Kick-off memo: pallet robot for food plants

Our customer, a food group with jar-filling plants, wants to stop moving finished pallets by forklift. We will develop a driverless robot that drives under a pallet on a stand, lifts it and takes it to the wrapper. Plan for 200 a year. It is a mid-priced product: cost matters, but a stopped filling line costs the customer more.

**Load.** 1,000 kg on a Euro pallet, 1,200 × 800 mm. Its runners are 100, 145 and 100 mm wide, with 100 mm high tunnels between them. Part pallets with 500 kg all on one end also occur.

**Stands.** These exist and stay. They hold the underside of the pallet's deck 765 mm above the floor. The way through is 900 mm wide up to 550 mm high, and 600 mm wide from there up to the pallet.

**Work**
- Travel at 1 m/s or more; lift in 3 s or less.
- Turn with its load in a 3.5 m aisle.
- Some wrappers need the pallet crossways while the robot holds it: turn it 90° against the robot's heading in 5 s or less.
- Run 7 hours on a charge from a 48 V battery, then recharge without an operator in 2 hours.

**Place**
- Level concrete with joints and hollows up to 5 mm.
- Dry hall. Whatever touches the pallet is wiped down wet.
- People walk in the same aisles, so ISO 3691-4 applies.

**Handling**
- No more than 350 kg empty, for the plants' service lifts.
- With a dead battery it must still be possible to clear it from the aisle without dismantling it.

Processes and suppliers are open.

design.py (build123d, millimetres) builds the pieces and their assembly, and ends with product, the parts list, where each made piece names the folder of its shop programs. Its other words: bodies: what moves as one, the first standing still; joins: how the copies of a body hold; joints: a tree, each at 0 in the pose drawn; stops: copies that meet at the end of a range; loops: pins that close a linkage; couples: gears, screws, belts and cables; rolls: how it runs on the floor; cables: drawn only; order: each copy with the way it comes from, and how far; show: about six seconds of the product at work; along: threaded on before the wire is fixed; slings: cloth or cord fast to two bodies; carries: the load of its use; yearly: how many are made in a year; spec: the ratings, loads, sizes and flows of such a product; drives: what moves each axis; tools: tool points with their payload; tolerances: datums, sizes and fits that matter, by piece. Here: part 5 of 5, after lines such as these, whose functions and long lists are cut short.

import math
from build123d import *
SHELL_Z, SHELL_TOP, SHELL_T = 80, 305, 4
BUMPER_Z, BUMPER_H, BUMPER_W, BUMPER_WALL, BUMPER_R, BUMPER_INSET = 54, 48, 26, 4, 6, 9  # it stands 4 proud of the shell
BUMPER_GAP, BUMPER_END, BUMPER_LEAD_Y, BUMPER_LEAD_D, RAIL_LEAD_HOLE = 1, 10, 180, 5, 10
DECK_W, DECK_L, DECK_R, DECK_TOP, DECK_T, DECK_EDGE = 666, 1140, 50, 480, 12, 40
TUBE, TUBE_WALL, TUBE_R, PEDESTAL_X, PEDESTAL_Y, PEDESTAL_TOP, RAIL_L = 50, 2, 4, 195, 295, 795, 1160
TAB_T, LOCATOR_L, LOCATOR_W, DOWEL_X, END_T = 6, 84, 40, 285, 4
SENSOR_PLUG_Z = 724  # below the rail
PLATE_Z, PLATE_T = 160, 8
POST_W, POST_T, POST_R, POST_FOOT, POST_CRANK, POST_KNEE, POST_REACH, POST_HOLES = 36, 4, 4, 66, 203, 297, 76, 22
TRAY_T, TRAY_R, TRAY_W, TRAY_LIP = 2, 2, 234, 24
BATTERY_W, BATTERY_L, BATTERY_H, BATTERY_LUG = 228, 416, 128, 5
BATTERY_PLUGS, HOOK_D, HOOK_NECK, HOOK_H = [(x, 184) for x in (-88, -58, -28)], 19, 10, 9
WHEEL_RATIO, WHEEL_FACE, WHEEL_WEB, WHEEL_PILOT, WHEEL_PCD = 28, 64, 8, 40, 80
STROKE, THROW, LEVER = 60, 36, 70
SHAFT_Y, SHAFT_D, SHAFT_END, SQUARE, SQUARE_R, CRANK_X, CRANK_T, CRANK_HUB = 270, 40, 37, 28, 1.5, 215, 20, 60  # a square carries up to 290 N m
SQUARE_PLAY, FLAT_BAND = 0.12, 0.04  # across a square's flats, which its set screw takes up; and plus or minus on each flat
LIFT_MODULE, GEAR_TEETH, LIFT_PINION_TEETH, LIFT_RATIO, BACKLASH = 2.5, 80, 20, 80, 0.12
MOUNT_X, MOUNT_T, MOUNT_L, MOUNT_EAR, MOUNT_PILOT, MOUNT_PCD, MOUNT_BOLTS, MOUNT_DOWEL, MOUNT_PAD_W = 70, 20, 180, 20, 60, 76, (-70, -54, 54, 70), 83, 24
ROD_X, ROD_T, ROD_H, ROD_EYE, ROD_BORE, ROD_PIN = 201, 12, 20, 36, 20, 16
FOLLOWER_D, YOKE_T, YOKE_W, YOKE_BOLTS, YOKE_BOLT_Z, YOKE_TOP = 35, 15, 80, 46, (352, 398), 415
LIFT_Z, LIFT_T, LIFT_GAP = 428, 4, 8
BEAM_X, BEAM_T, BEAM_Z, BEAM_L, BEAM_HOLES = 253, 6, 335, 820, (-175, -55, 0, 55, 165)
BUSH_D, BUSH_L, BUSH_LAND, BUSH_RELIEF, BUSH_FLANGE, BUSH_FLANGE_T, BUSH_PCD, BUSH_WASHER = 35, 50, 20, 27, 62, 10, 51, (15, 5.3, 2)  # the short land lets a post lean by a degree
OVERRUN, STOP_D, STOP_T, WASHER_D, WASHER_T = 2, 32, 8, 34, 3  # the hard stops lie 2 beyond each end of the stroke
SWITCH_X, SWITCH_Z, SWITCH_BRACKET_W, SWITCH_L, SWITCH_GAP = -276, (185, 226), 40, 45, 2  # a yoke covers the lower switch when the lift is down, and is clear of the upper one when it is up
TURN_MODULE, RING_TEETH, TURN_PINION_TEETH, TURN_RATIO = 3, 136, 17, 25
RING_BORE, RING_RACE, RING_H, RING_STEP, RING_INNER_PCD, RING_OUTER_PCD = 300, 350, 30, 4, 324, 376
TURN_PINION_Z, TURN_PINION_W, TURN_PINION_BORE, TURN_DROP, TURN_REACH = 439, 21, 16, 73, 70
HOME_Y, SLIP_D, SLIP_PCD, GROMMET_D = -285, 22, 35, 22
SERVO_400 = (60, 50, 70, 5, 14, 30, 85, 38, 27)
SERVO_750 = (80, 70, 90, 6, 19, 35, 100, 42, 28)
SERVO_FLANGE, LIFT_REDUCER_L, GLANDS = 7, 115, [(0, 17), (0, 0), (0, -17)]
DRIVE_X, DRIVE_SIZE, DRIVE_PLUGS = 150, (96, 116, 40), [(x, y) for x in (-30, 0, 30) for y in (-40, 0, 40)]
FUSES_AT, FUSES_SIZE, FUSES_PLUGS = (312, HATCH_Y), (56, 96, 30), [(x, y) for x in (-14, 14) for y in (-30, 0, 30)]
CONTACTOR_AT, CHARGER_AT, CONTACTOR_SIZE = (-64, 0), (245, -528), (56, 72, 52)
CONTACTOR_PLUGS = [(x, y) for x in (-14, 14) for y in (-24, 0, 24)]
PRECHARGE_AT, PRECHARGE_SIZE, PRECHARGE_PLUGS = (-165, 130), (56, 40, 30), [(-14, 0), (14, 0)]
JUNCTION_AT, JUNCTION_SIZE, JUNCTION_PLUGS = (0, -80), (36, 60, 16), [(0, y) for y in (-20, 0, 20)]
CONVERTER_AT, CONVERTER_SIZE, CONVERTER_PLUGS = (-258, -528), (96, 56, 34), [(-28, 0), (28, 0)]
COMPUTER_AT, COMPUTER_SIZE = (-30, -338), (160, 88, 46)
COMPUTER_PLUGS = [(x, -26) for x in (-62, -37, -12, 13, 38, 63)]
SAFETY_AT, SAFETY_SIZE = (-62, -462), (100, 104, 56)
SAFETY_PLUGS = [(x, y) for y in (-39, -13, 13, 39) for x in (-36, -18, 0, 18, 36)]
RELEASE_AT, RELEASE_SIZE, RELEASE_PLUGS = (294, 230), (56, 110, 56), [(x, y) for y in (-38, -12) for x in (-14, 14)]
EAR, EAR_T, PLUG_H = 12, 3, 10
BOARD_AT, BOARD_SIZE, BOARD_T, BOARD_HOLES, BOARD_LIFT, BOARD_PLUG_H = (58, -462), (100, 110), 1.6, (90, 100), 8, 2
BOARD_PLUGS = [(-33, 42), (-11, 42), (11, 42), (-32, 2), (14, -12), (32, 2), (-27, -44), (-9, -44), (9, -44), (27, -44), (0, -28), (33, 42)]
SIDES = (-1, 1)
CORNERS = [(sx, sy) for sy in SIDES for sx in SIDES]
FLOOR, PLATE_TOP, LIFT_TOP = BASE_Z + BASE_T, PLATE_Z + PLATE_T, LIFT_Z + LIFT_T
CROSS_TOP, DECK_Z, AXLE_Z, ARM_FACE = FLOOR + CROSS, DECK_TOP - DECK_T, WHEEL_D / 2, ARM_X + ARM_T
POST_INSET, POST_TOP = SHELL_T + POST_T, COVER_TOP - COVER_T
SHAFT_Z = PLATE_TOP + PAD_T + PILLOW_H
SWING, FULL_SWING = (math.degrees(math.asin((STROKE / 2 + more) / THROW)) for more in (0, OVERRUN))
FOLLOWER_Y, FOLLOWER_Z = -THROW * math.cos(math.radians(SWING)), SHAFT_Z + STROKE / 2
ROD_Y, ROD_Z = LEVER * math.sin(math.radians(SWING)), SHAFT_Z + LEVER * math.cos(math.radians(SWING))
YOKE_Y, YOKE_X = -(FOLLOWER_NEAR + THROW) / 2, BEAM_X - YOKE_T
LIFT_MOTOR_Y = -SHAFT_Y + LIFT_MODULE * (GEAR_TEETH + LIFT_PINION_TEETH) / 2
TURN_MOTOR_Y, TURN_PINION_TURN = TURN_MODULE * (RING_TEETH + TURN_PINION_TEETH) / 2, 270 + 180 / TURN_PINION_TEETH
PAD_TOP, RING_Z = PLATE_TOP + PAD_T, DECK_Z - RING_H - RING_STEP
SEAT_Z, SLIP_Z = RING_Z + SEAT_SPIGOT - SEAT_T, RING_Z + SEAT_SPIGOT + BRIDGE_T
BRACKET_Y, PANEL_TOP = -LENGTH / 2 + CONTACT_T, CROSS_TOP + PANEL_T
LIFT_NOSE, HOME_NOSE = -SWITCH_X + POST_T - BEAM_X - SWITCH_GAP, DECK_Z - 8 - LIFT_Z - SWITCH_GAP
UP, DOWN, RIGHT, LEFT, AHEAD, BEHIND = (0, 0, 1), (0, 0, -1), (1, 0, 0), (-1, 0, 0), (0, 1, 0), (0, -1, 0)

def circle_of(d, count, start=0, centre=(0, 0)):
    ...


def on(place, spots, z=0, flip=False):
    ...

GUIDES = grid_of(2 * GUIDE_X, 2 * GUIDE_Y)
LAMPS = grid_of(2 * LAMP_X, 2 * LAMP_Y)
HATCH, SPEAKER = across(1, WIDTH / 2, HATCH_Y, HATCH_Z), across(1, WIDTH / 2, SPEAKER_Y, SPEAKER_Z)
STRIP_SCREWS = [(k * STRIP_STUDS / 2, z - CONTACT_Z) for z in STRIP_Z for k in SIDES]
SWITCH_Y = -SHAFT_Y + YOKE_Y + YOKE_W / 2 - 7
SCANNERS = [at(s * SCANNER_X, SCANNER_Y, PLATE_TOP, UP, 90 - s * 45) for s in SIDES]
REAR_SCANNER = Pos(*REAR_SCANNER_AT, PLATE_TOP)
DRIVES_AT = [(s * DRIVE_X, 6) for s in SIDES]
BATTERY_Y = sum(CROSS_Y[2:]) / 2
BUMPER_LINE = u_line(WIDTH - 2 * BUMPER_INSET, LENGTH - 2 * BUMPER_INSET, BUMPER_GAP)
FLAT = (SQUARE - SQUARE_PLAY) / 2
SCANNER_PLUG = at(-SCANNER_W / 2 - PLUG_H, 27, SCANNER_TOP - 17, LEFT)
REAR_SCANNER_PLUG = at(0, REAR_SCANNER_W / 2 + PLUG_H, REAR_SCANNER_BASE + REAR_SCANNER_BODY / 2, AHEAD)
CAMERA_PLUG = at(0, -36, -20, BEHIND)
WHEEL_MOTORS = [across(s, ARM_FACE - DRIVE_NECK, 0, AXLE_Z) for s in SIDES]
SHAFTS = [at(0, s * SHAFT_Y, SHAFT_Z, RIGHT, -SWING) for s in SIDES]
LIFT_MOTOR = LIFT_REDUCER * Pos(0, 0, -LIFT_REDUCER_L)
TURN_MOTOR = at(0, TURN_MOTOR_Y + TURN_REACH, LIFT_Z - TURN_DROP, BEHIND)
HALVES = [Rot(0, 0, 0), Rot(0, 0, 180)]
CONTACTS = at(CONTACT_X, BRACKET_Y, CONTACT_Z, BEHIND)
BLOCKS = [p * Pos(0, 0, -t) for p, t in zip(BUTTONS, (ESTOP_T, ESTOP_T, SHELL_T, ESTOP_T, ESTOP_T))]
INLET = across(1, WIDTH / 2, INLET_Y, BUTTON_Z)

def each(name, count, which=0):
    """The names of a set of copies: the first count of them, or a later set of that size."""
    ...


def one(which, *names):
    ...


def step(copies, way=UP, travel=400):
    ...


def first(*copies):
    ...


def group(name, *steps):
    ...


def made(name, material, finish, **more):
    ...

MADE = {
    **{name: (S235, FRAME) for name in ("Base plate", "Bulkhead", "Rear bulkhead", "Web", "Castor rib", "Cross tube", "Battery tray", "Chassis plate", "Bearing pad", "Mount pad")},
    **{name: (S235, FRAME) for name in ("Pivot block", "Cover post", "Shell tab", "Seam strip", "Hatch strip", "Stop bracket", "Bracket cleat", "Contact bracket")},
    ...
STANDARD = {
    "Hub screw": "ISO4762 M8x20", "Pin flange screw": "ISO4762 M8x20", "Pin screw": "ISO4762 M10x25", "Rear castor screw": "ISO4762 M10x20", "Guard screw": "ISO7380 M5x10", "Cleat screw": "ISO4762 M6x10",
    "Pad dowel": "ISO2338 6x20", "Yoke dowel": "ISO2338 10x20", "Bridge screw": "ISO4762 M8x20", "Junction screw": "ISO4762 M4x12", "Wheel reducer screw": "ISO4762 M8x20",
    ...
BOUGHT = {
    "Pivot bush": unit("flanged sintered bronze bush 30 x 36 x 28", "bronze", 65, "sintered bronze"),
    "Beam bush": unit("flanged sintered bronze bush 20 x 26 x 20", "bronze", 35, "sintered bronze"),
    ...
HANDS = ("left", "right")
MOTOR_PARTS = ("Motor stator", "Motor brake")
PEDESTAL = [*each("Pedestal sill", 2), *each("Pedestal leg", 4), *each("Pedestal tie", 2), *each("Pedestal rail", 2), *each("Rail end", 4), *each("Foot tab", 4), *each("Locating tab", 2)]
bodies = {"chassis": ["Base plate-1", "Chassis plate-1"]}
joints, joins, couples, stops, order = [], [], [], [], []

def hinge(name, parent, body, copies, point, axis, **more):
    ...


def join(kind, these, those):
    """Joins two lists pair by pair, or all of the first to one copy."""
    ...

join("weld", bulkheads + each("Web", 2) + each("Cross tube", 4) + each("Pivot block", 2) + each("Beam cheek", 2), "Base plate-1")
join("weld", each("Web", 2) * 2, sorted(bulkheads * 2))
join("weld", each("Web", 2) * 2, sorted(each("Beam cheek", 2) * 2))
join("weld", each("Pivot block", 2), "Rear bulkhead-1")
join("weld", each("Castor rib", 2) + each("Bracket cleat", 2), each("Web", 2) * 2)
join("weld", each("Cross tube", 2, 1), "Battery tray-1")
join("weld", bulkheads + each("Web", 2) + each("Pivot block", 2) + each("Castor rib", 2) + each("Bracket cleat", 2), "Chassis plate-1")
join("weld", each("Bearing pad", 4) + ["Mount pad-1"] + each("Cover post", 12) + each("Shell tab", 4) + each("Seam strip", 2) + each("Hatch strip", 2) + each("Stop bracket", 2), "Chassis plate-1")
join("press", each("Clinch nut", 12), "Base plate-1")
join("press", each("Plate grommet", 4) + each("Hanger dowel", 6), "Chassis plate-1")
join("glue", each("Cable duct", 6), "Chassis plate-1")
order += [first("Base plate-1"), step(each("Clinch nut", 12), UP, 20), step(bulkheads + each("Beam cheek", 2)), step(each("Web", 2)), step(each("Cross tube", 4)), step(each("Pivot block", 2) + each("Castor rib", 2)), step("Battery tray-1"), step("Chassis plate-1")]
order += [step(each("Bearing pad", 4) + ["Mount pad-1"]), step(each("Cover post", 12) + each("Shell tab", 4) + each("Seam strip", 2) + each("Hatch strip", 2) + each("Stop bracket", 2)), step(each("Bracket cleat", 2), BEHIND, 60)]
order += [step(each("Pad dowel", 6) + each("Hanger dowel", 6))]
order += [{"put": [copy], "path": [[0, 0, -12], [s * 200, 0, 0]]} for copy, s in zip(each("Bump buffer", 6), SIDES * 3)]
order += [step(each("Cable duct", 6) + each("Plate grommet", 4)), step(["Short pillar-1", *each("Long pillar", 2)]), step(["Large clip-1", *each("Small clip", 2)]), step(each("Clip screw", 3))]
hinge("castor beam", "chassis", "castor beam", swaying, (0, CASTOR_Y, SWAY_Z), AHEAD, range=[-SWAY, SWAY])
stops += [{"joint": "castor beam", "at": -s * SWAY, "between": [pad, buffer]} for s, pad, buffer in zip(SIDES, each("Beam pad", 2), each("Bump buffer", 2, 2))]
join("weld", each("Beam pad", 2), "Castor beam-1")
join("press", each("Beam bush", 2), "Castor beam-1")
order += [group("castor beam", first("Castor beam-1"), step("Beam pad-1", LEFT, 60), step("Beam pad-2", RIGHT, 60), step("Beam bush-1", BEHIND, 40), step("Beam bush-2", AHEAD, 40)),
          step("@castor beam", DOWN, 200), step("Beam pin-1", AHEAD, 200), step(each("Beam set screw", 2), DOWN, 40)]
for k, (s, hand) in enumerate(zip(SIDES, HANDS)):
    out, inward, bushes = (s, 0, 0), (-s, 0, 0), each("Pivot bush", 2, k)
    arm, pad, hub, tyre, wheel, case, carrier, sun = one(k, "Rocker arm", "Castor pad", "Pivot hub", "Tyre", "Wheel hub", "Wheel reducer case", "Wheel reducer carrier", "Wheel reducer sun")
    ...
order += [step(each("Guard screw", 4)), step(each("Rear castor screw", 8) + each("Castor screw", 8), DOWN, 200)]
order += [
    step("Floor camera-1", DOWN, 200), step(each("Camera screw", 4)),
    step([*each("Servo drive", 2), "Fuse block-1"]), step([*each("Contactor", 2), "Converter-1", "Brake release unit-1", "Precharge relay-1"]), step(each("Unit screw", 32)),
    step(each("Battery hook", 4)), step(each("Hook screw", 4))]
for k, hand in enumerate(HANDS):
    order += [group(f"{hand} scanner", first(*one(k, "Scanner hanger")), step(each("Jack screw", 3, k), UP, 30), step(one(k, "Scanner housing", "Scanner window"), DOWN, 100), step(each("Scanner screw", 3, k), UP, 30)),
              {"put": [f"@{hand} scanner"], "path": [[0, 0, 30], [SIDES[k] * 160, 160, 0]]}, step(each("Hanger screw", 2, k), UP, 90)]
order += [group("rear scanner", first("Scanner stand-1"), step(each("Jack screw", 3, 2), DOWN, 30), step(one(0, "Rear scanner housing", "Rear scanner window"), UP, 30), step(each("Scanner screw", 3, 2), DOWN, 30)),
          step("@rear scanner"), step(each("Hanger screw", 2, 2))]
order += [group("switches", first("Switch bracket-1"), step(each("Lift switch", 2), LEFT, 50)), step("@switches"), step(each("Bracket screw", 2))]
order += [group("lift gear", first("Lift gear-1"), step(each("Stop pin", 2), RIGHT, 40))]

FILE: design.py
for k, (s, end) in enumerate(zip(SIDES, ("rear", "front"))):
    gear = ["Gear key-1", "Lift gear-1", *each("Stop pin", 2), "Gear set screw-1"] * (k == 0)
    gear_steps = ["Gear key-1", "@lift gear", "Gear set screw-1"] * (k == 0)
    housings, rings = each("Pillow block", 2, k), each("Pillow block ring", 2, k)
    turning = [*one(k, "Lift shaft", "Crank", "Bell crank", "Rod pin"), *rings, *gear]
    turning += [c for name in ("Ring set screw", "Crank set screw", "Follower stud", "Follower roller") for c in each(name, 2, k)]  # the rollers turn on their studs
    hinge(f"{end} shaft", "chassis", f"{end} shaft", turning, (0, s * SHAFT_Y, SHAFT_Z), RIGHT, range=[SWING - FULL_SWING, SWING + FULL_SWING])
    keyed = Plane(SHAFTS[k]).x_dir
    order += [group(f"{end} shaft", first(f"Lift shaft-{k + 1}"), *[step(c, way, 160) for c, way in zip(gear_steps, (keyed, RIGHT, keyed))],
                    step([housings[0], rings[0]], LEFT, 120), step([housings[1], rings[1]], RIGHT, 120),
                    step(one(k, "Crank"), LEFT, 40), step(one(k, "Bell crank"), RIGHT, 40), step(each("Crank set screw", 2, k), keyed, 30)), step(f"@{end} shaft")]
hinge("rod", "rear shaft", "rod", ["Coupling rod-1", *each("Rod bush", 2)], (ROD_X + ROD_T / 2, ROD_Y - SHAFT_Y, ROD_Z), RIGHT)
hinge("lift pinion", "chassis", "lift pinion", ["Lift pinion-1", "Lift reducer carrier-1", "End washer-1", "End screw-1"], (MOUNT_X, LIFT_MOTOR_Y, SHAFT_Z), RIGHT)
hinge("lift rotor", "chassis", "lift rotor", ["Lift motor rotor-1", "Lift reducer sun-1"], (MOUNT_X - LIFT_REDUCER_L, LIFT_MOTOR_Y, SHAFT_Z), RIGHT)
bodies["lift frame"] = ["Lift plate-1", "Ring seat-1", *each("Side beam", 2), *each("Cross beam", 2), *each("Gear guard", 2), *each("Guide lug", 4), *each("Guide bush", 4), *each("Bush washer", 8), *each("Bush screw", 8),
                        *each("Yoke", 4), *each("Yoke screw", 8), *each("Yoke dowel", 8), "Slewing ring inner race-1", *each("Ring screw", 12), "Turn reducer case-1", *each("Turn reducer screw", 4),
                        *one(2, *MOTOR_PARTS), "Motor encoder-1", *each("Motor screw", 4, 2), "Slip ring bridge-1", *each("Bridge screw", 2),
                        "Slip ring case-1", *each("Slip ring screw", 3), "Home switch-1", "Bellows-1", "Top clamp-1", *each("Bellows screw", 12)]
joints.append({"name": "lift", "type": "slide", "on": "chassis", "moves": "lift frame", "at": [*GUIDES[0], BEAM_Z - BUSH_LAND / 2], "axis": list(UP), "range": [-STROKE - OVERRUN, OVERRUN]})
stops += [{"joint": "lift", "at": OVERRUN, "between": ["Guide bush-1", "Stop washer-1"]}, {"joint": "lift", "at": -STROKE - OVERRUN, "between": ["Guide bush-1", "Guide foot-1"]}]
stops += [{"joint": "rear shaft", "at": SWING + s * FULL_SWING, "between": [pin, "Chassis plate-1"]} for s, pin in zip(SIDES, each("Stop pin", 2))]
loops = [{"between": ["rod", "front shaft"], "at": [ROD_X + ROD_T / 2, ROD_Y + SHAFT_Y, ROD_Z], "axis": list(RIGHT)},
         {"between": ["lift frame", "rear shaft"], "type": "slot", "at": [YOKE_X + YOKE_T / 2, FOLLOWER_Y - SHAFT_Y, FOLLOWER_Z], "axis": list(RIGHT), "along": list(AHEAD)}]
couples += [{"follows": "lift pinion", "drive": "rear shaft", "ratio": -GEAR_TEETH / LIFT_PINION_TEETH, "between": ["Lift pinion-1", "Lift gear-1"]},
            {"follows": "lift rotor", "drive": "lift pinion", "ratio": LIFT_RATIO, "between": ["Lift reducer sun-1", "Lift reducer carrier-1"], "unit": True}]
join("press", each("Rod bush", 2), "Coupling rod-1")
join("press", each("Stop pin", 2), "Lift gear-1")
join("weld", each("Side beam", 2) + each("Cross beam", 2) + each("Gear guard", 2), "Lift plate-1")
join("weld", each("Cross beam", 2) * 2, sorted(each("Side beam", 2) * 2))
join("weld", ["Lift plate-1", *each("Cross beam", 2)], "Ring seat-1")
join("weld", each("Guide lug", 4), each("Side beam", 2) * 2)
join("press", each("Pad dowel", 6), each("Bearing pad", 4) + ["Mount pad-1"] * 2)
join("press", each("Yoke dowel", 8), sorted(each("Yoke", 4) * 2))
order += [
    step(each("Pillow washer", 8)), step(each("Pillow screw", 8)), step(each("Ring set screw", 4)),
    group("lift drive", first("Motor mount-1"), step(one(0, "Lift reducer case", "Lift reducer carrier", "Lift reducer sun"), LEFT, 80), step(each("Lift reducer screw", 4), RIGHT, 40),
          step(one(0, "Lift motor stator", "Lift motor rotor", "Lift motor brake", "Lift motor encoder"), LEFT, 60), step(each("Lift motor screw", 4), LEFT, 190)),
    step("@lift drive"), step(each("Mount screw", 4)), *[{"put": [c], "path": [[40, 0, 0], [0, 0, 200]]} for c in ("Lift pinion-1", "End washer-1", "End screw-1")],
    group("rod", first("Coupling rod-1"), step(each("Rod bush", 2), RIGHT, 30)), step("@rod"), step(each("Rod pin", 2), LEFT, 60)]
for k in range(4):
    order += [group(f"guide {k + 1}", first(f"Guide foot-{k + 1}"), step(one(k, "Guide post"), UP, 80), step(one(k, "Post screw"), DOWN, 40)), step(f"@guide {k + 1}")]
order += [group(f"yoke {k + 1}", first(f"Yoke-{k + 1}"), step(each("Yoke dowel", 2, k), (s, 0, 0), 30)) for k, (s, _) in enumerate(CORNERS)]
order += [
    step(each("Foot screw", 16)), step(each("Guide bush", 4)),
    group("lift frame", first("Lift plate-1"), step(each("Side beam", 2), DOWN, 120), step(each("Cross beam", 2), DOWN, 120), step("Ring seat-1", UP, 60), step(each("Guide lug", 4), DOWN, 60), step(each("Gear guard", 2), UP, 60),
          *[{"put": [f"@yoke {k + 1}"], "path": [[-s * 10, 0, 0], [0, 0, -200]]} for k, (s, _) in enumerate(CORNERS)], *[step(each("Yoke screw", 2, k), (s, 0, 0), 40) for k, (s, _) in enumerate(CORNERS)],
          step(one(0, "Turn reducer case", "Turn reducer carrier", "Turn reducer sun"), DOWN, 150), step(each("Turn reducer screw", 4), UP, 60), step([*one(2, "Motor rotor", *MOTOR_PARTS), "Motor encoder-1"], AHEAD, 200), step(each("Motor screw", 4, 2), AHEAD, 200),
          step(["Slewing ring inner race-1", "Slewing ring gear-1"], UP, 60), step(each("Ring screw", 12), DOWN, 120), step(each("Grease nipple", 2), UP, 30), step("Turn pinion-1", UP, 60), step("End washer-2", UP, 30), step("End screw-2", UP, 30),
          step("Slip ring bridge-1", UP, 60), step(each("Bridge screw", 2), UP, 60), step(["Slip ring case-1", "Slip ring rotor-1"], UP, 80), step(each("Slip ring screw", 3), UP, 60), step("Home switch-1", DOWN, 80)),
    step("@lift frame"), *[step(one(k, "Follower stud", "Follower roller"), (s, 0, 0), 180) for k, (s, _) in enumerate(CORNERS)]]
for k, (_, end) in enumerate(CORNERS):
    order += [{"put": copies, "path": [[0, 0, 30], [0, end * 60, 0]]} for copies in (each("Bush washer", 2, k), each("Bush screw", 2, k), one(k, "Stop washer"), one(k, "Stop screw"))]

# ---- Control bay: with the rear panel and the contact bracket off, its tray slides out under the finished lift
order += [
    group("panel", first("Electronics panel-1"), step(["Computer-1", "Safety controller-1", *each("Board spacer", 5)]), step(each("Panel unit screw", 8)), step("Distribution board-1"), step(each("Board screw", 5))),
    step("@panel", BEHIND, 360), {"put": each("Electronics panel screw", 2), "path": [[0, 0, 20], [0, -100, 0]]},
    group("contacts", first("Contact plate-1"), step(each("Charging strip", 2), BEHIND, 30), step(each("Contact sleeve", 2), AHEAD, 30), step(each("Cable lug", 2) + each("Strip washer", 2), AHEAD, 30), step(each("Strip screw", 4), AHEAD, 30),
          step("Contact bracket-1", AHEAD, 30), step(each("Contact plate screw", 4), BEHIND, 40)),
    step("@contacts", BEHIND, 60), step(each("Cleat screw", 4), BEHIND, 40)]

# ---- Covers
join("glue", each("Bumper", 2), each("Bumper rail", 2))
join("glue", ["Dock reflector-1", "Rating plate-1"], ["Bumper-1", "Rear panel-1"])
order += [step("Wheel bar-1", LEFT, 80), step("Wheel bar-2", RIGHT, 80), step(each("Bar screw", 4), DOWN, 40)]
order += [step(each("Bumper rail", 2), DOWN, 100), step(each("Rail screw", 12), DOWN, 40), step(each("Bumper", 2), DOWN, 100)]
on_brackets = [{"Stop button-1": "Contact block-1"}, {"Stop button-2": "Contact block-2", "Reset button-1": "Contact block-4", "Release switch-1": "Contact block-5"}]
on_shells = [[step("Power button-1", LEFT, 40), step("Contact block-3", RIGHT, 40)],
             [step("Charge inlet-1", RIGHT, 40), step(["Inlet nut-1", "Speaker-1"], LEFT, 40), step(each("Speaker screw", 4), RIGHT, 30)]]
for k, (s, hand) in enumerate(zip(SIDES, HANDS)):
    screws = each("Shell screw", 16, k)
    order += [step(on_brackets[k], (s, 0, 0), 40), step(on_brackets[k].values(), (-s, 0, 0), 40), group(f"{hand} side", first(f"{hand.title()} shell-1"), *on_shells[k]),
              step(f"@{hand} side", (s, 0, 0), 260), step(screws[:10], (s, 0, 0), 30), step(screws[10:12], BEHIND, 30), step(screws[12:], AHEAD, 30)]
order += [
    step("Fuse hatch-1", RIGHT, 30), step(each("Hatch screw", 8), RIGHT, 30),
    step("Rear panel-1", BEHIND, 60), step(each("Panel screw", 4), BEHIND, 30), step(["Rating plate-1", "Dock reflector-1"], BEHIND, 30),
    group("top", first("Top cover-1"), step(each("Lens", 4), UP, 30), step(each("Lamp board", 4), DOWN, 60), step(each("Lamp screw", 8), DOWN, 60)), step("@top"),
    step("Bellows-1"), step(each("Clamp washer", 12)), step("Foot clamp-1"), step(each("Cover screw", 12)), step("Top clamp-1"), step(each("Bellows screw", 12))]

# ---- Turntable, deck and pedestal
on_deck = ["Slewing ring gear-1", "Deck plate-1", *each("Deck rim", 2), *each("Deck screw", 12), *one(0, "Home target", "Deck grommet", "Deck plug", "Slip ring rotor", "Junction box", "Port cover", "Pallet")]
on_deck += [*each("Junction screw", 4), *each("Dowel", 2), *each("Port screw", 2), *each("Grease nipple", 2)]
hinge("turntable", "lift frame", "deck", on_deck + PEDESTAL + each("Pedestal washer", 8) + each("Pedestal screw", 8) + each("Grip strip", 2) + each("Pallet sensor", 2) + each("Sensor screw", 4), (0, 0, RING_Z + RING_H / 2), UP, range=[-180, 180])
hinge("turn pinion", "lift frame", "turn pinion", ["Turn pinion-1", "Turn reducer carrier-1", "End washer-2", "End screw-2"], (0, TURN_MOTOR_Y, LIFT_Z), UP)
hinge("turn rotor", "lift frame", "turn rotor", ["Motor rotor-3", "Turn reducer sun-1"], (0, TURN_MOTOR_Y + TURN_REACH, LIFT_Z - TURN_DROP), AHEAD)
couples += [{"follows": "turn pinion", "drive": "turntable", "ratio": -RING_TEETH / TURN_PINION_TEETH, "between": ["Turn pinion-1", "Slewing ring gear-1"]},
            {"follows": "turn rotor", "drive": "turn pinion", "ratio": TURN_RATIO, "between": ["Turn reducer sun-1", "Turn reducer carrier-1"], "unit": True}]
join("glue", each("Deck rim", 2), "Deck plate-1")
join("press", [*each("Dowel", 2), "Deck grommet-1"], "Deck plate-1")
join("press", "Slip ring rotor-1", "Deck grommet-1")
join("weld", each("Pedestal leg", 4), sorted(each("Pedestal sill", 2) * 2))
join("weld", each("Pedestal leg", 4), each("Pedestal tie", 2) * 2)
join("weld", each("Pedestal tie", 2) * 2, sorted(each("Pedestal sill", 2) * 2))
join("weld", each("Pedestal leg", 4) + each("Rail end", 4), each("Pedestal rail", 2) * 4)
join("weld", each("Foot tab", 4), each("Pedestal tie", 2) * 2)
join("weld", each("Locating tab", 2), ["Pedestal leg-3", "Pedestal leg-2"])
join("glue", each("Grip strip", 2), each("Pedestal rail", 2))
join("rests", ["Pallet-1"] * 2, each("Grip strip", 2))
order += [
    group("deck", first("Deck plate-1"), step("Deck rim-1", DOWN, 50), step("Deck rim-2", DOWN, 50), step("Home target-1", DOWN, 50), step([*each("Dowel", 2), "Deck plug-1"], UP, 40)),
    step("@deck"), step(each("Deck screw", 12)), step(["Deck grommet-1", "Junction box-1", "Port cover-1"]), step(each("Junction screw", 4) + each("Port screw", 2)),
    group("pedestal", first(*each("Pedestal sill", 2)), step(each("Pedestal leg", 4), UP, 100), step(each("Pedestal tie", 2), DOWN, 100), step(each("Pedestal rail", 2), UP, 100), step(each("Rail end", 2), BEHIND, 30),
          step(each("Rail end", 2, 1), AHEAD, 30), step(each("Foot tab", 4) + each("Locating tab", 2), DOWN, 30), step(each("Grip strip", 2), UP, 20), step(each("Pallet sensor", 2), BEHIND, 30), step(each("Sensor screw", 4), BEHIND, 40)),
    step("@pedestal"), step(each("Pedestal washer", 8)), step(each("Pedestal screw", 8))]

# ---- Battery: it goes into the finished robot by its door
order += [step("Battery-1", AHEAD, 560), {"put": each("Battery screw", 2), "path": [[0, 0, 20], [0, 100, 0]]}, step("Battery door-1", AHEAD, 80), step(each("Panel screw", 12)[4:], AHEAD, 30), step("Pallet-1")]

# ---- Cables
BEND = 3.5  # diameters


def sockets(centre, z, size, plugs):
    return [Vector(centre[0] + x, centre[1] + y, z + size[2] + PLUG_H) for x, y in plugs]


def motor_socket(place, size):
    return (place * Pos(size[0] / 2 + 14, 0, -size[6] - size[7] - size[8] / 2)).position


def cable(d, start, moves, end, held=("chassis",), finish="black rubber"):
    """A cable from corner to corner. "x40" runs to x = 40 and "x" to the end's x; a leg with "~" is a free loop, and the second body holds what follows."""
    corners, loop = [Vector(start)], 0
    for move in moves.split():
        point = dict(zip("xyz", corners[-1]))
        loop = len(corners) if "~" in move else loop
        for word in move.strip("~").split(","):
            point[word[0]] = float(word[1:]) if word[1:] else dict(zip("xyz", end))[word[0]]
        corners.append(Vector(*point.values()))
    ways = [(b - a).normalized() for a, b in zip(corners, corners[1:])]
    through, u_turn = [(held[0], corners[0], ways[0])], loop > 1 and ways[loop - 2].dot(ways[loop]) < -0.9
    for k, (corner, a, b) in enumerate(zip(corners[1:], ways, ways[1:]), 1):
        half = math.radians(a.get_angle(b)) / 2
        r = (corners[loop] - corners[loop - 1]).length / 2 if u_turn and k in (loop - 1, loop) else BEND * d
        bend = [(corner - a * r * math.tan(half), a), (corner + (b - a).normalized() * r * (1 / math.cos(half) - 1), (a + b).normalized()), (corner + b * r * math.tan(half), b)]
        tied = {loop - 1: bend[:2], loop: bend[1:]}.get(k, bend)
        through += [(held[0] if k < loop else held[-1], *p) for p in tied]
    through.append((held[-1], corners[-1], ways[-1]))
    through = [p for p, before in zip(through, [None, *through]) if not before or (p[1] - before[1]).length > 0.5]
    return {"d": d, "finish": finish, "through": [[body, [round(v, 2) for v in p], [round(v, 4) for v in way]] for body, p, way in through]}


BATTERY_SOCKETS = sockets((0, BATTERY_Y), CROSS_TOP + TRAY_T, (BATTERY_W, BATTERY_L, BATTERY_H), BATTERY_PLUGS)
FUSES, CONVERTER, RELEASE = sockets(FUSES_AT, PLATE_TOP, FUSES_SIZE, FUSES_PLUGS), sockets(CONVERTER_AT, PLATE_TOP, CONVERTER_SIZE, CONVERTER_PLUGS), sockets(RELEASE_AT, PLATE_TOP, RELEASE_SIZE, RELEASE_PLUGS)
PRECHARGE, JUNCTION = sockets(PRECHARGE_AT, PLATE_TOP, PRECHARGE_SIZE, PRECHARGE_PLUGS), sockets(JUNCTION_AT, DECK_TOP, JUNCTION_SIZE, JUNCTION_PLUGS)
CONTACTOR, CHARGER = (sockets(p, PLATE_TOP, CONTACTOR_SIZE, CONTACTOR_PLUGS) for p in (CONTACTOR_AT, CHARGER_AT))
LEFT_DRIVE, RIGHT_DRIVE = (sockets(p, PLATE_TOP, DRIVE_SIZE, DRIVE_PLUGS) for p in DRIVES_AT)
COMPUTER, SAFETY = sockets(COMPUTER_AT, PANEL_TOP, COMPUTER_SIZE, COMPUTER_PLUGS), sockets(SAFETY_AT, PANEL_TOP, SAFETY_SIZE, SAFETY_PLUGS)
BOARD = [Vector(BOARD_AT[0] + x, BOARD_AT[1] + y, PANEL_TOP + BOARD_LIFT + BOARD_T + BOARD_PLUG_H) for x, y in BOARD_PLUGS]
LUGS = [p.position for p in on(CONTACTS, STRIP_SCREWS[1::2], -6)]
LAMP_SOCKETS = [Vector(x, y, POST_TOP - BOARD_T - BOARD_PLUG_H) for x, y in LAMPS]
BUTTON_BACKS, INLET_BACK = [(p * Pos(0, 0, -36)).position for p in BLOCKS], (INLET * Pos(0, 0, -18)).position
SCANNER_SOCKETS = [(p * SCANNER_PLUG).position for p in SCANNERS] + [(REAR_SCANNER * REAR_SCANNER_PLUG).position]
SWITCH_TAILS = [Vector(SWITCH_X - POST_T - SWITCH_L + LIFT_NOSE, SWITCH_Y, z) for z in SWITCH_Z]
BUMPER_LEADS = [(h * Pos(BUMPER_LINE[0][0] - BUMPER_W / 2 + BUMPER_WALL, -BUMPER_LEAD_Y, BUMPER_Z)).position for h in HALVES]
WHEEL_LEADS, BRAKE_LEADS, ENCODER_LEADS = ([(p * Pos(*gland, -sum(SERVO_400[6:]) - PLUG_H)).position for p in WHEEL_MOTORS] for gland in GLANDS)
SENSOR_BACKS = [Vector(s * PEDESTAL_X, PLUG_H - RAIL_L / 2 - END_T, SENSOR_PLUG_Z) for s in SIDES]
CAMERA_SOCKET, SPEAKER_BACK = (Pos(0, 0, PLATE_Z) * CAMERA_PLUG).position, (SPEAKER * Pos(0, 0, -SHELL_T - 26)).position
LIFTED, ORANGE, RED, GREY = ("lift frame", "chassis"), "orange rubber", "red rubber", "grey rubber"

# Rails: 48 V from the battery through the 50 A main fuse and the main contactor to both drives, all on 10 mm2 (38 A rated, 60 A for seconds).
#   48 V, 40 A from the charging strips through the charge contactor, which is open away from the dock, and a 60 A fuse; 15 A from the charge inlet, which wakes a flat battery, through a 20 A fuse.
#   24 V, 5 A from the converter (10 A fuse) to the distribution board's inlet, a plug that no other lead fits: computer 3 A, safety controller with scanners and wheel brakes 3 A, the drives' logic and other brakes 3 A, sensors 0.5 A, lamps 0.5 A.
#   24 V, 0.6 A for 3 h from the brake release unit's standby battery, to the wheel brakes only.
# The power button works the battery's on/off input, so that nothing else is live when it is off but the key switch.
# Left drive: left wheel motor and lift motor. Right drive: right wheel motor and turn motor. One hybrid cable each to the lift and turn motors carries phases, brake and encoder.
#   A wheel motor has three leads of its own: phases and feedback to its drive, brake to the brake release unit, safety encoder to the safety controller.
#   The drives' ramps are 0.3 m/s2 when gathering speed and when stopping from backing: the front castors lift at 1.7 to 2.0 under a centred load, and at 0.38 under a half-picked pallet.
# Safety controller: its inputs are both stop buttons, the reset button, the three scanners, each bumper on an 8k2 input of its own (a cut lead stops the robot),
#   both wheel encoders, the turn encoder (looped through its drive), the home switch and the contactors' mirror contacts.
#   A scanner or a bumper calls SS1: the motors brake the robot and the turntable, and STO and the holding brakes follow at standstill. The main contactor stays shut.
#   A stop button does the same, and opens the main contactor after 2 s; only the reset button arms it again.
#   It closes the precharge relay 1 s before the main contactor (2.3 A at most), and works the charge contactor.
#   It picks the scanners' fields by the wheels' speed and direction. Two watch the front and both flanks, to within 40 of the shell at the tail, and the third the rear.
#   The deck may turn only while all three find a circle of R1500 clear, and at a safe 30 degrees a second; at all other times its standstill is monitored.
#   Backing, out of a stand or to the dock, is held to a safe 0.3 m/s with a rear field of 0.5 m; for the last 0.1 m to the dock the field is off, and the limit 0.05 m/s.
# The brake release unit passes the safety controller's brake output on to the wheel brakes, and charges from its 24 V. The key switch changes the brakes over to the standby battery
#   and has STO held, so that a robot with a flat battery, a blown fuse or a dead converter can be pushed or towed; forks lift it by the pedestal's rails.
# Computer: CAN to both drives and the battery, Ethernet to the safety controller and (with its power) to the floor camera, the speaker, and by the
#   distribution board the two lift switches, the two pallet sensors (by the junction box and the slip ring) and the four lamps.
# Each cable but the two to the charging strips holds its return too; the 10 mm2 ones are flat twins, given by their thickness
# Ducts take the cables past the cranks, the gear and the shafts, and each moving loop ends in a P-clip or a grommet.
# Between the ducts the cables are bundled, and tied to adhesive bases, which are not drawn
cables = [
    cable(11, BATTERY_SOCKETS[0], "z262 x-167,y487 z185 y430 x-208,y381,z177 y89 x206 y-73 y-108,z233 x,y-223,z247 y z", FUSES[2], finish=RED),  # battery
    cable(11, FUSES[5], "z247 y-225 x195,y-72 x120,y,z272 x z", CONTACTOR[3], finish=RED),  # main contactor, in
    cable(11, CONTACTOR[1], "z269 x,y z", LEFT_DRIVE[5], finish=RED),  # left drive, 48 V
    cable(11, CONTACTOR[4], "z269 x,y z", RIGHT_DRIVE[1], finish=RED),  # right drive, 48 V
    cable(5, CONTACTOR[2], "z248 x,y z", PRECHARGE[1], finish=RED),  # precharge, across the main contactor
    cable(9, motor_socket(LIFT_MOTOR, SERVO_750), "y-78 x-195,y-39,z250 x,y z", LEFT_DRIVE[1], finish=ORANGE),  # lift motor
    cable(8, WHEEL_LEADS[0], "x-46 ~y-78 z246 x,y z", LEFT_DRIVE[6], ("left rocker", "chassis"), ORANGE),  # left wheel motor
    cable(8, WHEEL_LEADS[1], "x46 ~y-78 z246 x,y z", RIGHT_DRIVE[0], ("right rocker", "chassis"), ORANGE),  # right wheel motor
    cable(8, motor_socket(TURN_MOTOR, SERVO_400), "x123 y335 ~z223.5 y455 x179 y411 x205,y363,z176 y104 z246 x,y z", RIGHT_DRIVE[8], LIFTED, ORANGE),  # turn motor
    cable(11, CHARGER[2], "z269 x,y-460 y-400,z247 y z", FUSES[3], finish=RED),  # charge contactor, out
    cable(6, LUGS[0], "y-543 z251 x,y z", CHARGER[0], finish=RED),  # upper charging strip
    cable(6, LUGS[1], "y-537 z251 x,y z", CHARGER[1]),  # lower charging strip
    cable(6, INLET_BACK, "x327 x341,y-251 x,y z", FUSES[4], finish=RED),  # charge inlet
    cable(6, FUSES[0], "z233 x262,y-378 x170,y-410 x-147 x,y z", CONVERTER[0], finish=RED),  # converter, in
    cable(6, CONVERTER[1], "z233 x-169,y-482 x-86,y-438,z174 x,y z", BOARD[0], finish=RED),  # converter, out
    cable(5, BOARD[1], "z159 x,y z", COMPUTER[5]),  # computer, 24 V
    cable(5, BOARD[2], "z169 x,y z", SAFETY[14]),  # safety controller, 24 V
    cable(5, RIGHT_DRIVE[2], "z239 x26,y-61 z180 y-335 x,y z", BOARD[11]),  # drives, 24 V
    cable(5, RIGHT_DRIVE[5], "z257 x,y z", LEFT_DRIVE[8]),  # drive to drive, 24 V
    cable(5, BOARD[10], "z161 x,y z", COMPUTER[3], finish=GREY),  # computer I/O
    cable(5, COMPUTER[1], "z169 x,y z", SAFETY[16], finish=GREY),  # Ethernet
    cable(5, CAMERA_SOCKET, "y-245 y-320,z159 x,y z", COMPUTER[4], finish=GREY),  # floor camera
    cable(5, LEFT_DRIVE[7], "z236 x-31,y-78 z174 y-285 x,y z", COMPUTER[2], finish=GREY),  # CAN
    cable(5, LEFT_DRIVE[3], "z244 x,y z", RIGHT_DRIVE[3], finish=GREY),  # CAN, drive to drive
    cable(5, BATTERY_SOCKETS[1], "z238 x140,y470 z188 y440 x224,y382,z174 y90 z236 x,y z", RIGHT_DRIVE[7], finish=GREY),  # CAN, battery
    cable(4, LEFT_DRIVE[0], "z232 x-211,y-55 z180 y-367 x-165,y-407,z175 x,y z", SAFETY[10]),  # left SS1 and STO
    cable(4, RIGHT_DRIVE[4], "z240 x21,y-86 z180 y-285 x,y z", SAFETY[13]),  # right SS1 and STO
    cable(5, ENCODER_LEADS[0], "x-56 ~y-135 z150 y-250 y-345,z190 y-392 x,y z", SAFETY[18], ("left rocker", "chassis"), GREY),  # left wheel encoder
    cable(5, ENCODER_LEADS[1], "x56 ~y-159 z150 y-250 y-307,z185 x,y z", SAFETY[19], ("right rocker", "chassis"), GREY),  # right wheel encoder
    cable(4, CONTACTOR[5], "z249 x-26,y-3 y-52 z179 y-263 x,y z", SAFETY[11]),  # main contactor, coil and mirror contact
    cable(4, PRECHARGE[0], "z222 x-224,y90 z175 y-362 x-164,y-419,z172 x,y z", SAFETY[5]),  # precharge relay, coil
    cable(4, CHARGER[3], "z244 x160,y-535 z174 x,y z", SAFETY[4]),  # charge contactor, coil and mirror contact
    cable(6, SCANNER_SOCKETS[0], "x-275,y453.9 y433 x-262,y392,z199 x-217,y374,z175 y-362 x-158,y-401,z172 x,y z", SAFETY[15]),  # left scanner
    cable(6, SCANNER_SOCKETS[1], "x236.6,y491.7 x200 y450 x216,y375,z175 y-371 x176,y-400,z177 x,y z", SAFETY[9]),  # right scanner
    cable(4, BUTTON_BACKS[0], "x-230 z175 y-363 x-177,y-411,z176 x,y z", SAFETY[6]),  # left stop button
    cable(4, BUTTON_BACKS[1], "x230 z177 y-368 x170,y-413,z172 x,y z", SAFETY[3]),  # right stop button
    cable(4, BUTTON_BACKS[3], "x226 z172 y-376 x172,y-417,z176 x,y z", SAFETY[1]),  # reset button
    cable(4, BUTTON_BACKS[4], "x268 y150 x,y z", RELEASE[0]),  # key switch

    cable(4, RELEASE[1], "z248 y147 x261,y130 z186 x235,y99 y-100 x207,y-150 y-180,z178 y-365 x154,y-382,z201 x,y z", SAFETY[7]),  # brake release unit, 24 V, brake output and STO hold
    cable(4, BRAKE_LEADS[0], "x-53 ~y-78 z191 y-50 x30,y-37 x50,y70 x130,y105 x160,y136 x236 z250 x,y z", RELEASE[2], ("left rocker", "chassis")),  # left wheel brake
    cable(4, BRAKE_LEADS[1], "x53 ~y-78 z186 y-40 x70,y60 x135,y100 x170,y130,z200 x245 z262 x,y z", RELEASE[3], ("right rocker", "chassis")),  # right wheel brake
    cable(5, RIGHT_DRIVE[6], "z251 x45,y-46 z195 x12,y-70,z177 y-284 y-341,z204 x,y z", SAFETY[12], finish=GREY),  # turn encoder
    cable(4, BUTTON_BACKS[2], "x-310 z172 y-173 x-221,y-140,z172 y373 x-182,y432,z188 x-125,y459,z214 x-100,y487,z245 x,y z", BATTERY_SOCKETS[2]),  # power button
    cable(6, SCANNER_SOCKETS[2], "y-476 z262 x,y,z216 z", SAFETY[2]),  # rear scanner
    cable(5, BUMPER_LEADS[0], "x320 z190 x272,y-225 y-374 x167,y-395,z180 x,y z", SAFETY[8]),  # rear bumper
    cable(5, BUMPER_LEADS[1], "x-320 z190 x-271,y163 x-236,y123,z180 y-140 x-226,y-173 y-375 x-150,y-458,z205 x,y z", SAFETY[0]),  # front bumper
    cable(4, SPEAKER_BACK, "x259 z179 y371 x229 y101 x222,y42,z174 y-175 x226,y-185,z180 y-375 x150,y-396,z223 x,y z", COMPUTER[0]),  # speaker
    cable(5, Vector(0, 0, SLIP_Z - 30), "z392 y-49 x-130 ~z272 x24 z175 y-427 x,y z", BOARD[3], LIFTED),  # slip ring
    cable(5, Vector(0, HOME_Y, LIFT_Z + HOME_NOSE - SWITCH_L), "z394 x-140 y-461 ~z272 y-366 z185 x-110 x,y z", SAFETY[17], LIFTED),  # home switch
    cable(4, SWITCH_TAILS[1], "x-319 z180 y-479 x3 x,y z", BOARD[4]),  # lift up switch
    cable(4, SWITCH_TAILS[0], "x-319 y-479 x12 x,y z", BOARD[5]),  # lift down switch
    cable(4, LAMP_SOCKETS[0], "z254 x-320,y-490 z181 x-120 x,y z", BOARD[6]),  # rear left lamp
    cable(4, LAMP_SOCKETS[1], "z177 y-482 x150 x,y z", BOARD[9]),  # rear right lamp
    cable(4, LAMP_SOCKETS[2], "z245 x-278,y391 z185 x-221,y368,z178 y-365 x-159,y-413,z196 x,y z", BOARD[7]),  # front left lamp
    cable(4, LAMP_SOCKETS[3], "z245 x275,y400 z185 x218,y368,z180 y-370 x150,y-412,z195 x,y z", BOARD[8]),  # front right lamp
    cable(4, Vector(0, 0, DECK_TOP + 4), "z520 y z", JUNCTION[2], ("deck",)),  # junction box
    cable(4, SENSOR_BACKS[0], "y-545 x-223,y-480,z738 y-266 z560 x-163 z489 x-40,y-140 z520 x,y z", JUNCTION[0], ("deck",)),  # left pallet sensor
    cable(4, SENSOR_BACKS[1], "y-545 x216,y-480,z738 y-325 z483 x65 z534 y-262 z483 y-130 z520 x,y z", JUNCTION[1], ("deck",)),  # right pallet sensor, over the rear sill
]

PAYLOAD, EFFICIENCY, MOTOR_RPM, TORQUE_400 = 1000, 0.9, 3000, 1.27
LIFT_TOTAL, TURN_TOTAL = LIFT_RATIO * GEAR_TEETH / LIFT_PINION_TEETH, TURN_RATIO * RING_TEETH / TURN_PINION_TEETH
LIFT_REDUCER_RATED, TURN_REDUCER_RATED, MESH = 120, 40, 0.96  # N m; both motors could give more, so their drives are limited to these
LIFT_FORCE = math.floor(LIFT_REDUCER_RATED * GEAR_TEETH / LIFT_PINION_TEETH * MESH / THROW * 10) * 100  # at mid-stroke, where it is least
TURN_PEAK = round(TURN_REDUCER_RATED * RING_TEETH / TURN_PINION_TEETH * MESH)

product = {
    "name": "Pallet-lifting mobile robot, 1,000 kg, with turntable and pedestal",
    "yearly": 200,
    "pieces": {**{name: made(name, *how) for name, how in MADE.items()}, **{name: {"bought": what} for name, what in STANDARD.items()}, **BOUGHT},
    "bodies": bodies,
    "joins": joins,
    "joints": joints,
    "stops": stops,
    "loops": loops,
    "couples": couples,
    "slings": [["Bellows-1", "chassis", "lift frame"]],
    "rolls": {"along": list(AHEAD), "wheels": [[f"{hand} wheel", f"Tyre-{k + 1}"] for k, hand in enumerate(HANDS)] + [[f"{end} {hand} castor", f"{name} wheels-{k + 1}"] for end, name in (("rear", "Rear castor"), ("front", "Castor")) for k, hand in enumerate(HANDS)]},
    "drives": [
        *[{"joint": f"{hand} wheel", "by": one(k, "Motor stator", "Motor rotor"), "rated": round(TORQUE_400 * WHEEL_RATIO * EFFICIENCY), "peak": round(3 * TORQUE_400 * WHEEL_RATIO * EFFICIENCY), "speed": round(MOTOR_RPM * 6 / WHEEL_RATIO), "brake": True} for k, hand in enumerate(HANDS)],
        {"joint": "lift", "by": ["Lift motor stator-1", "Lift motor rotor-1"], "rated": LIFT_FORCE, "peak": LIFT_FORCE, "speed": round(STROKE / (2 * SWING) * MOTOR_RPM * 6 / LIFT_TOTAL), "brake": True},
        {"joint": "turntable", "by": ["Motor stator-3", "Motor rotor-3"], "rated": round(TORQUE_400 * TURN_TOTAL * EFFICIENCY), "peak": TURN_PEAK, "speed": round(MOTOR_RPM * 6 / TURN_TOTAL), "brake": True}],
    "tools": [{"on": "Pedestal rail-1", "at": [0, 0, PEDESTAL_TOP], "payload_kg": PAYLOAD}],
    "carries": [{"on": each("Pedestal rail", 2), "newtons": 9810}],
    "tolerances": {"Lift shaft": {"general": "ISO 2768-mK", "features": [{"at": [round(x, 3), round(y, 3), s * (CRANK_X + CRANK_T / 2)], "place": FLAT_BAND} for s in SIDES for x, y in circle_of(2 * FLAT, 4)]}},
    "cables": cables,
    "order": order,
    "show": [{"move": {"lift": -STROKE}, "seconds": 1}, {"move": {"roll": 400}, "seconds": 1.2}, {"move": {"lift": 0}, "seconds": 1}, {"light": True, "seconds": 0.3},
             {"move": {"turntable": 180}, "seconds": 1.8}, {"move": {"roll": 0}, "seconds": 1.2}],
    "spec": {"grams": 285000, "volts": 48, "run_hours": 7},
}
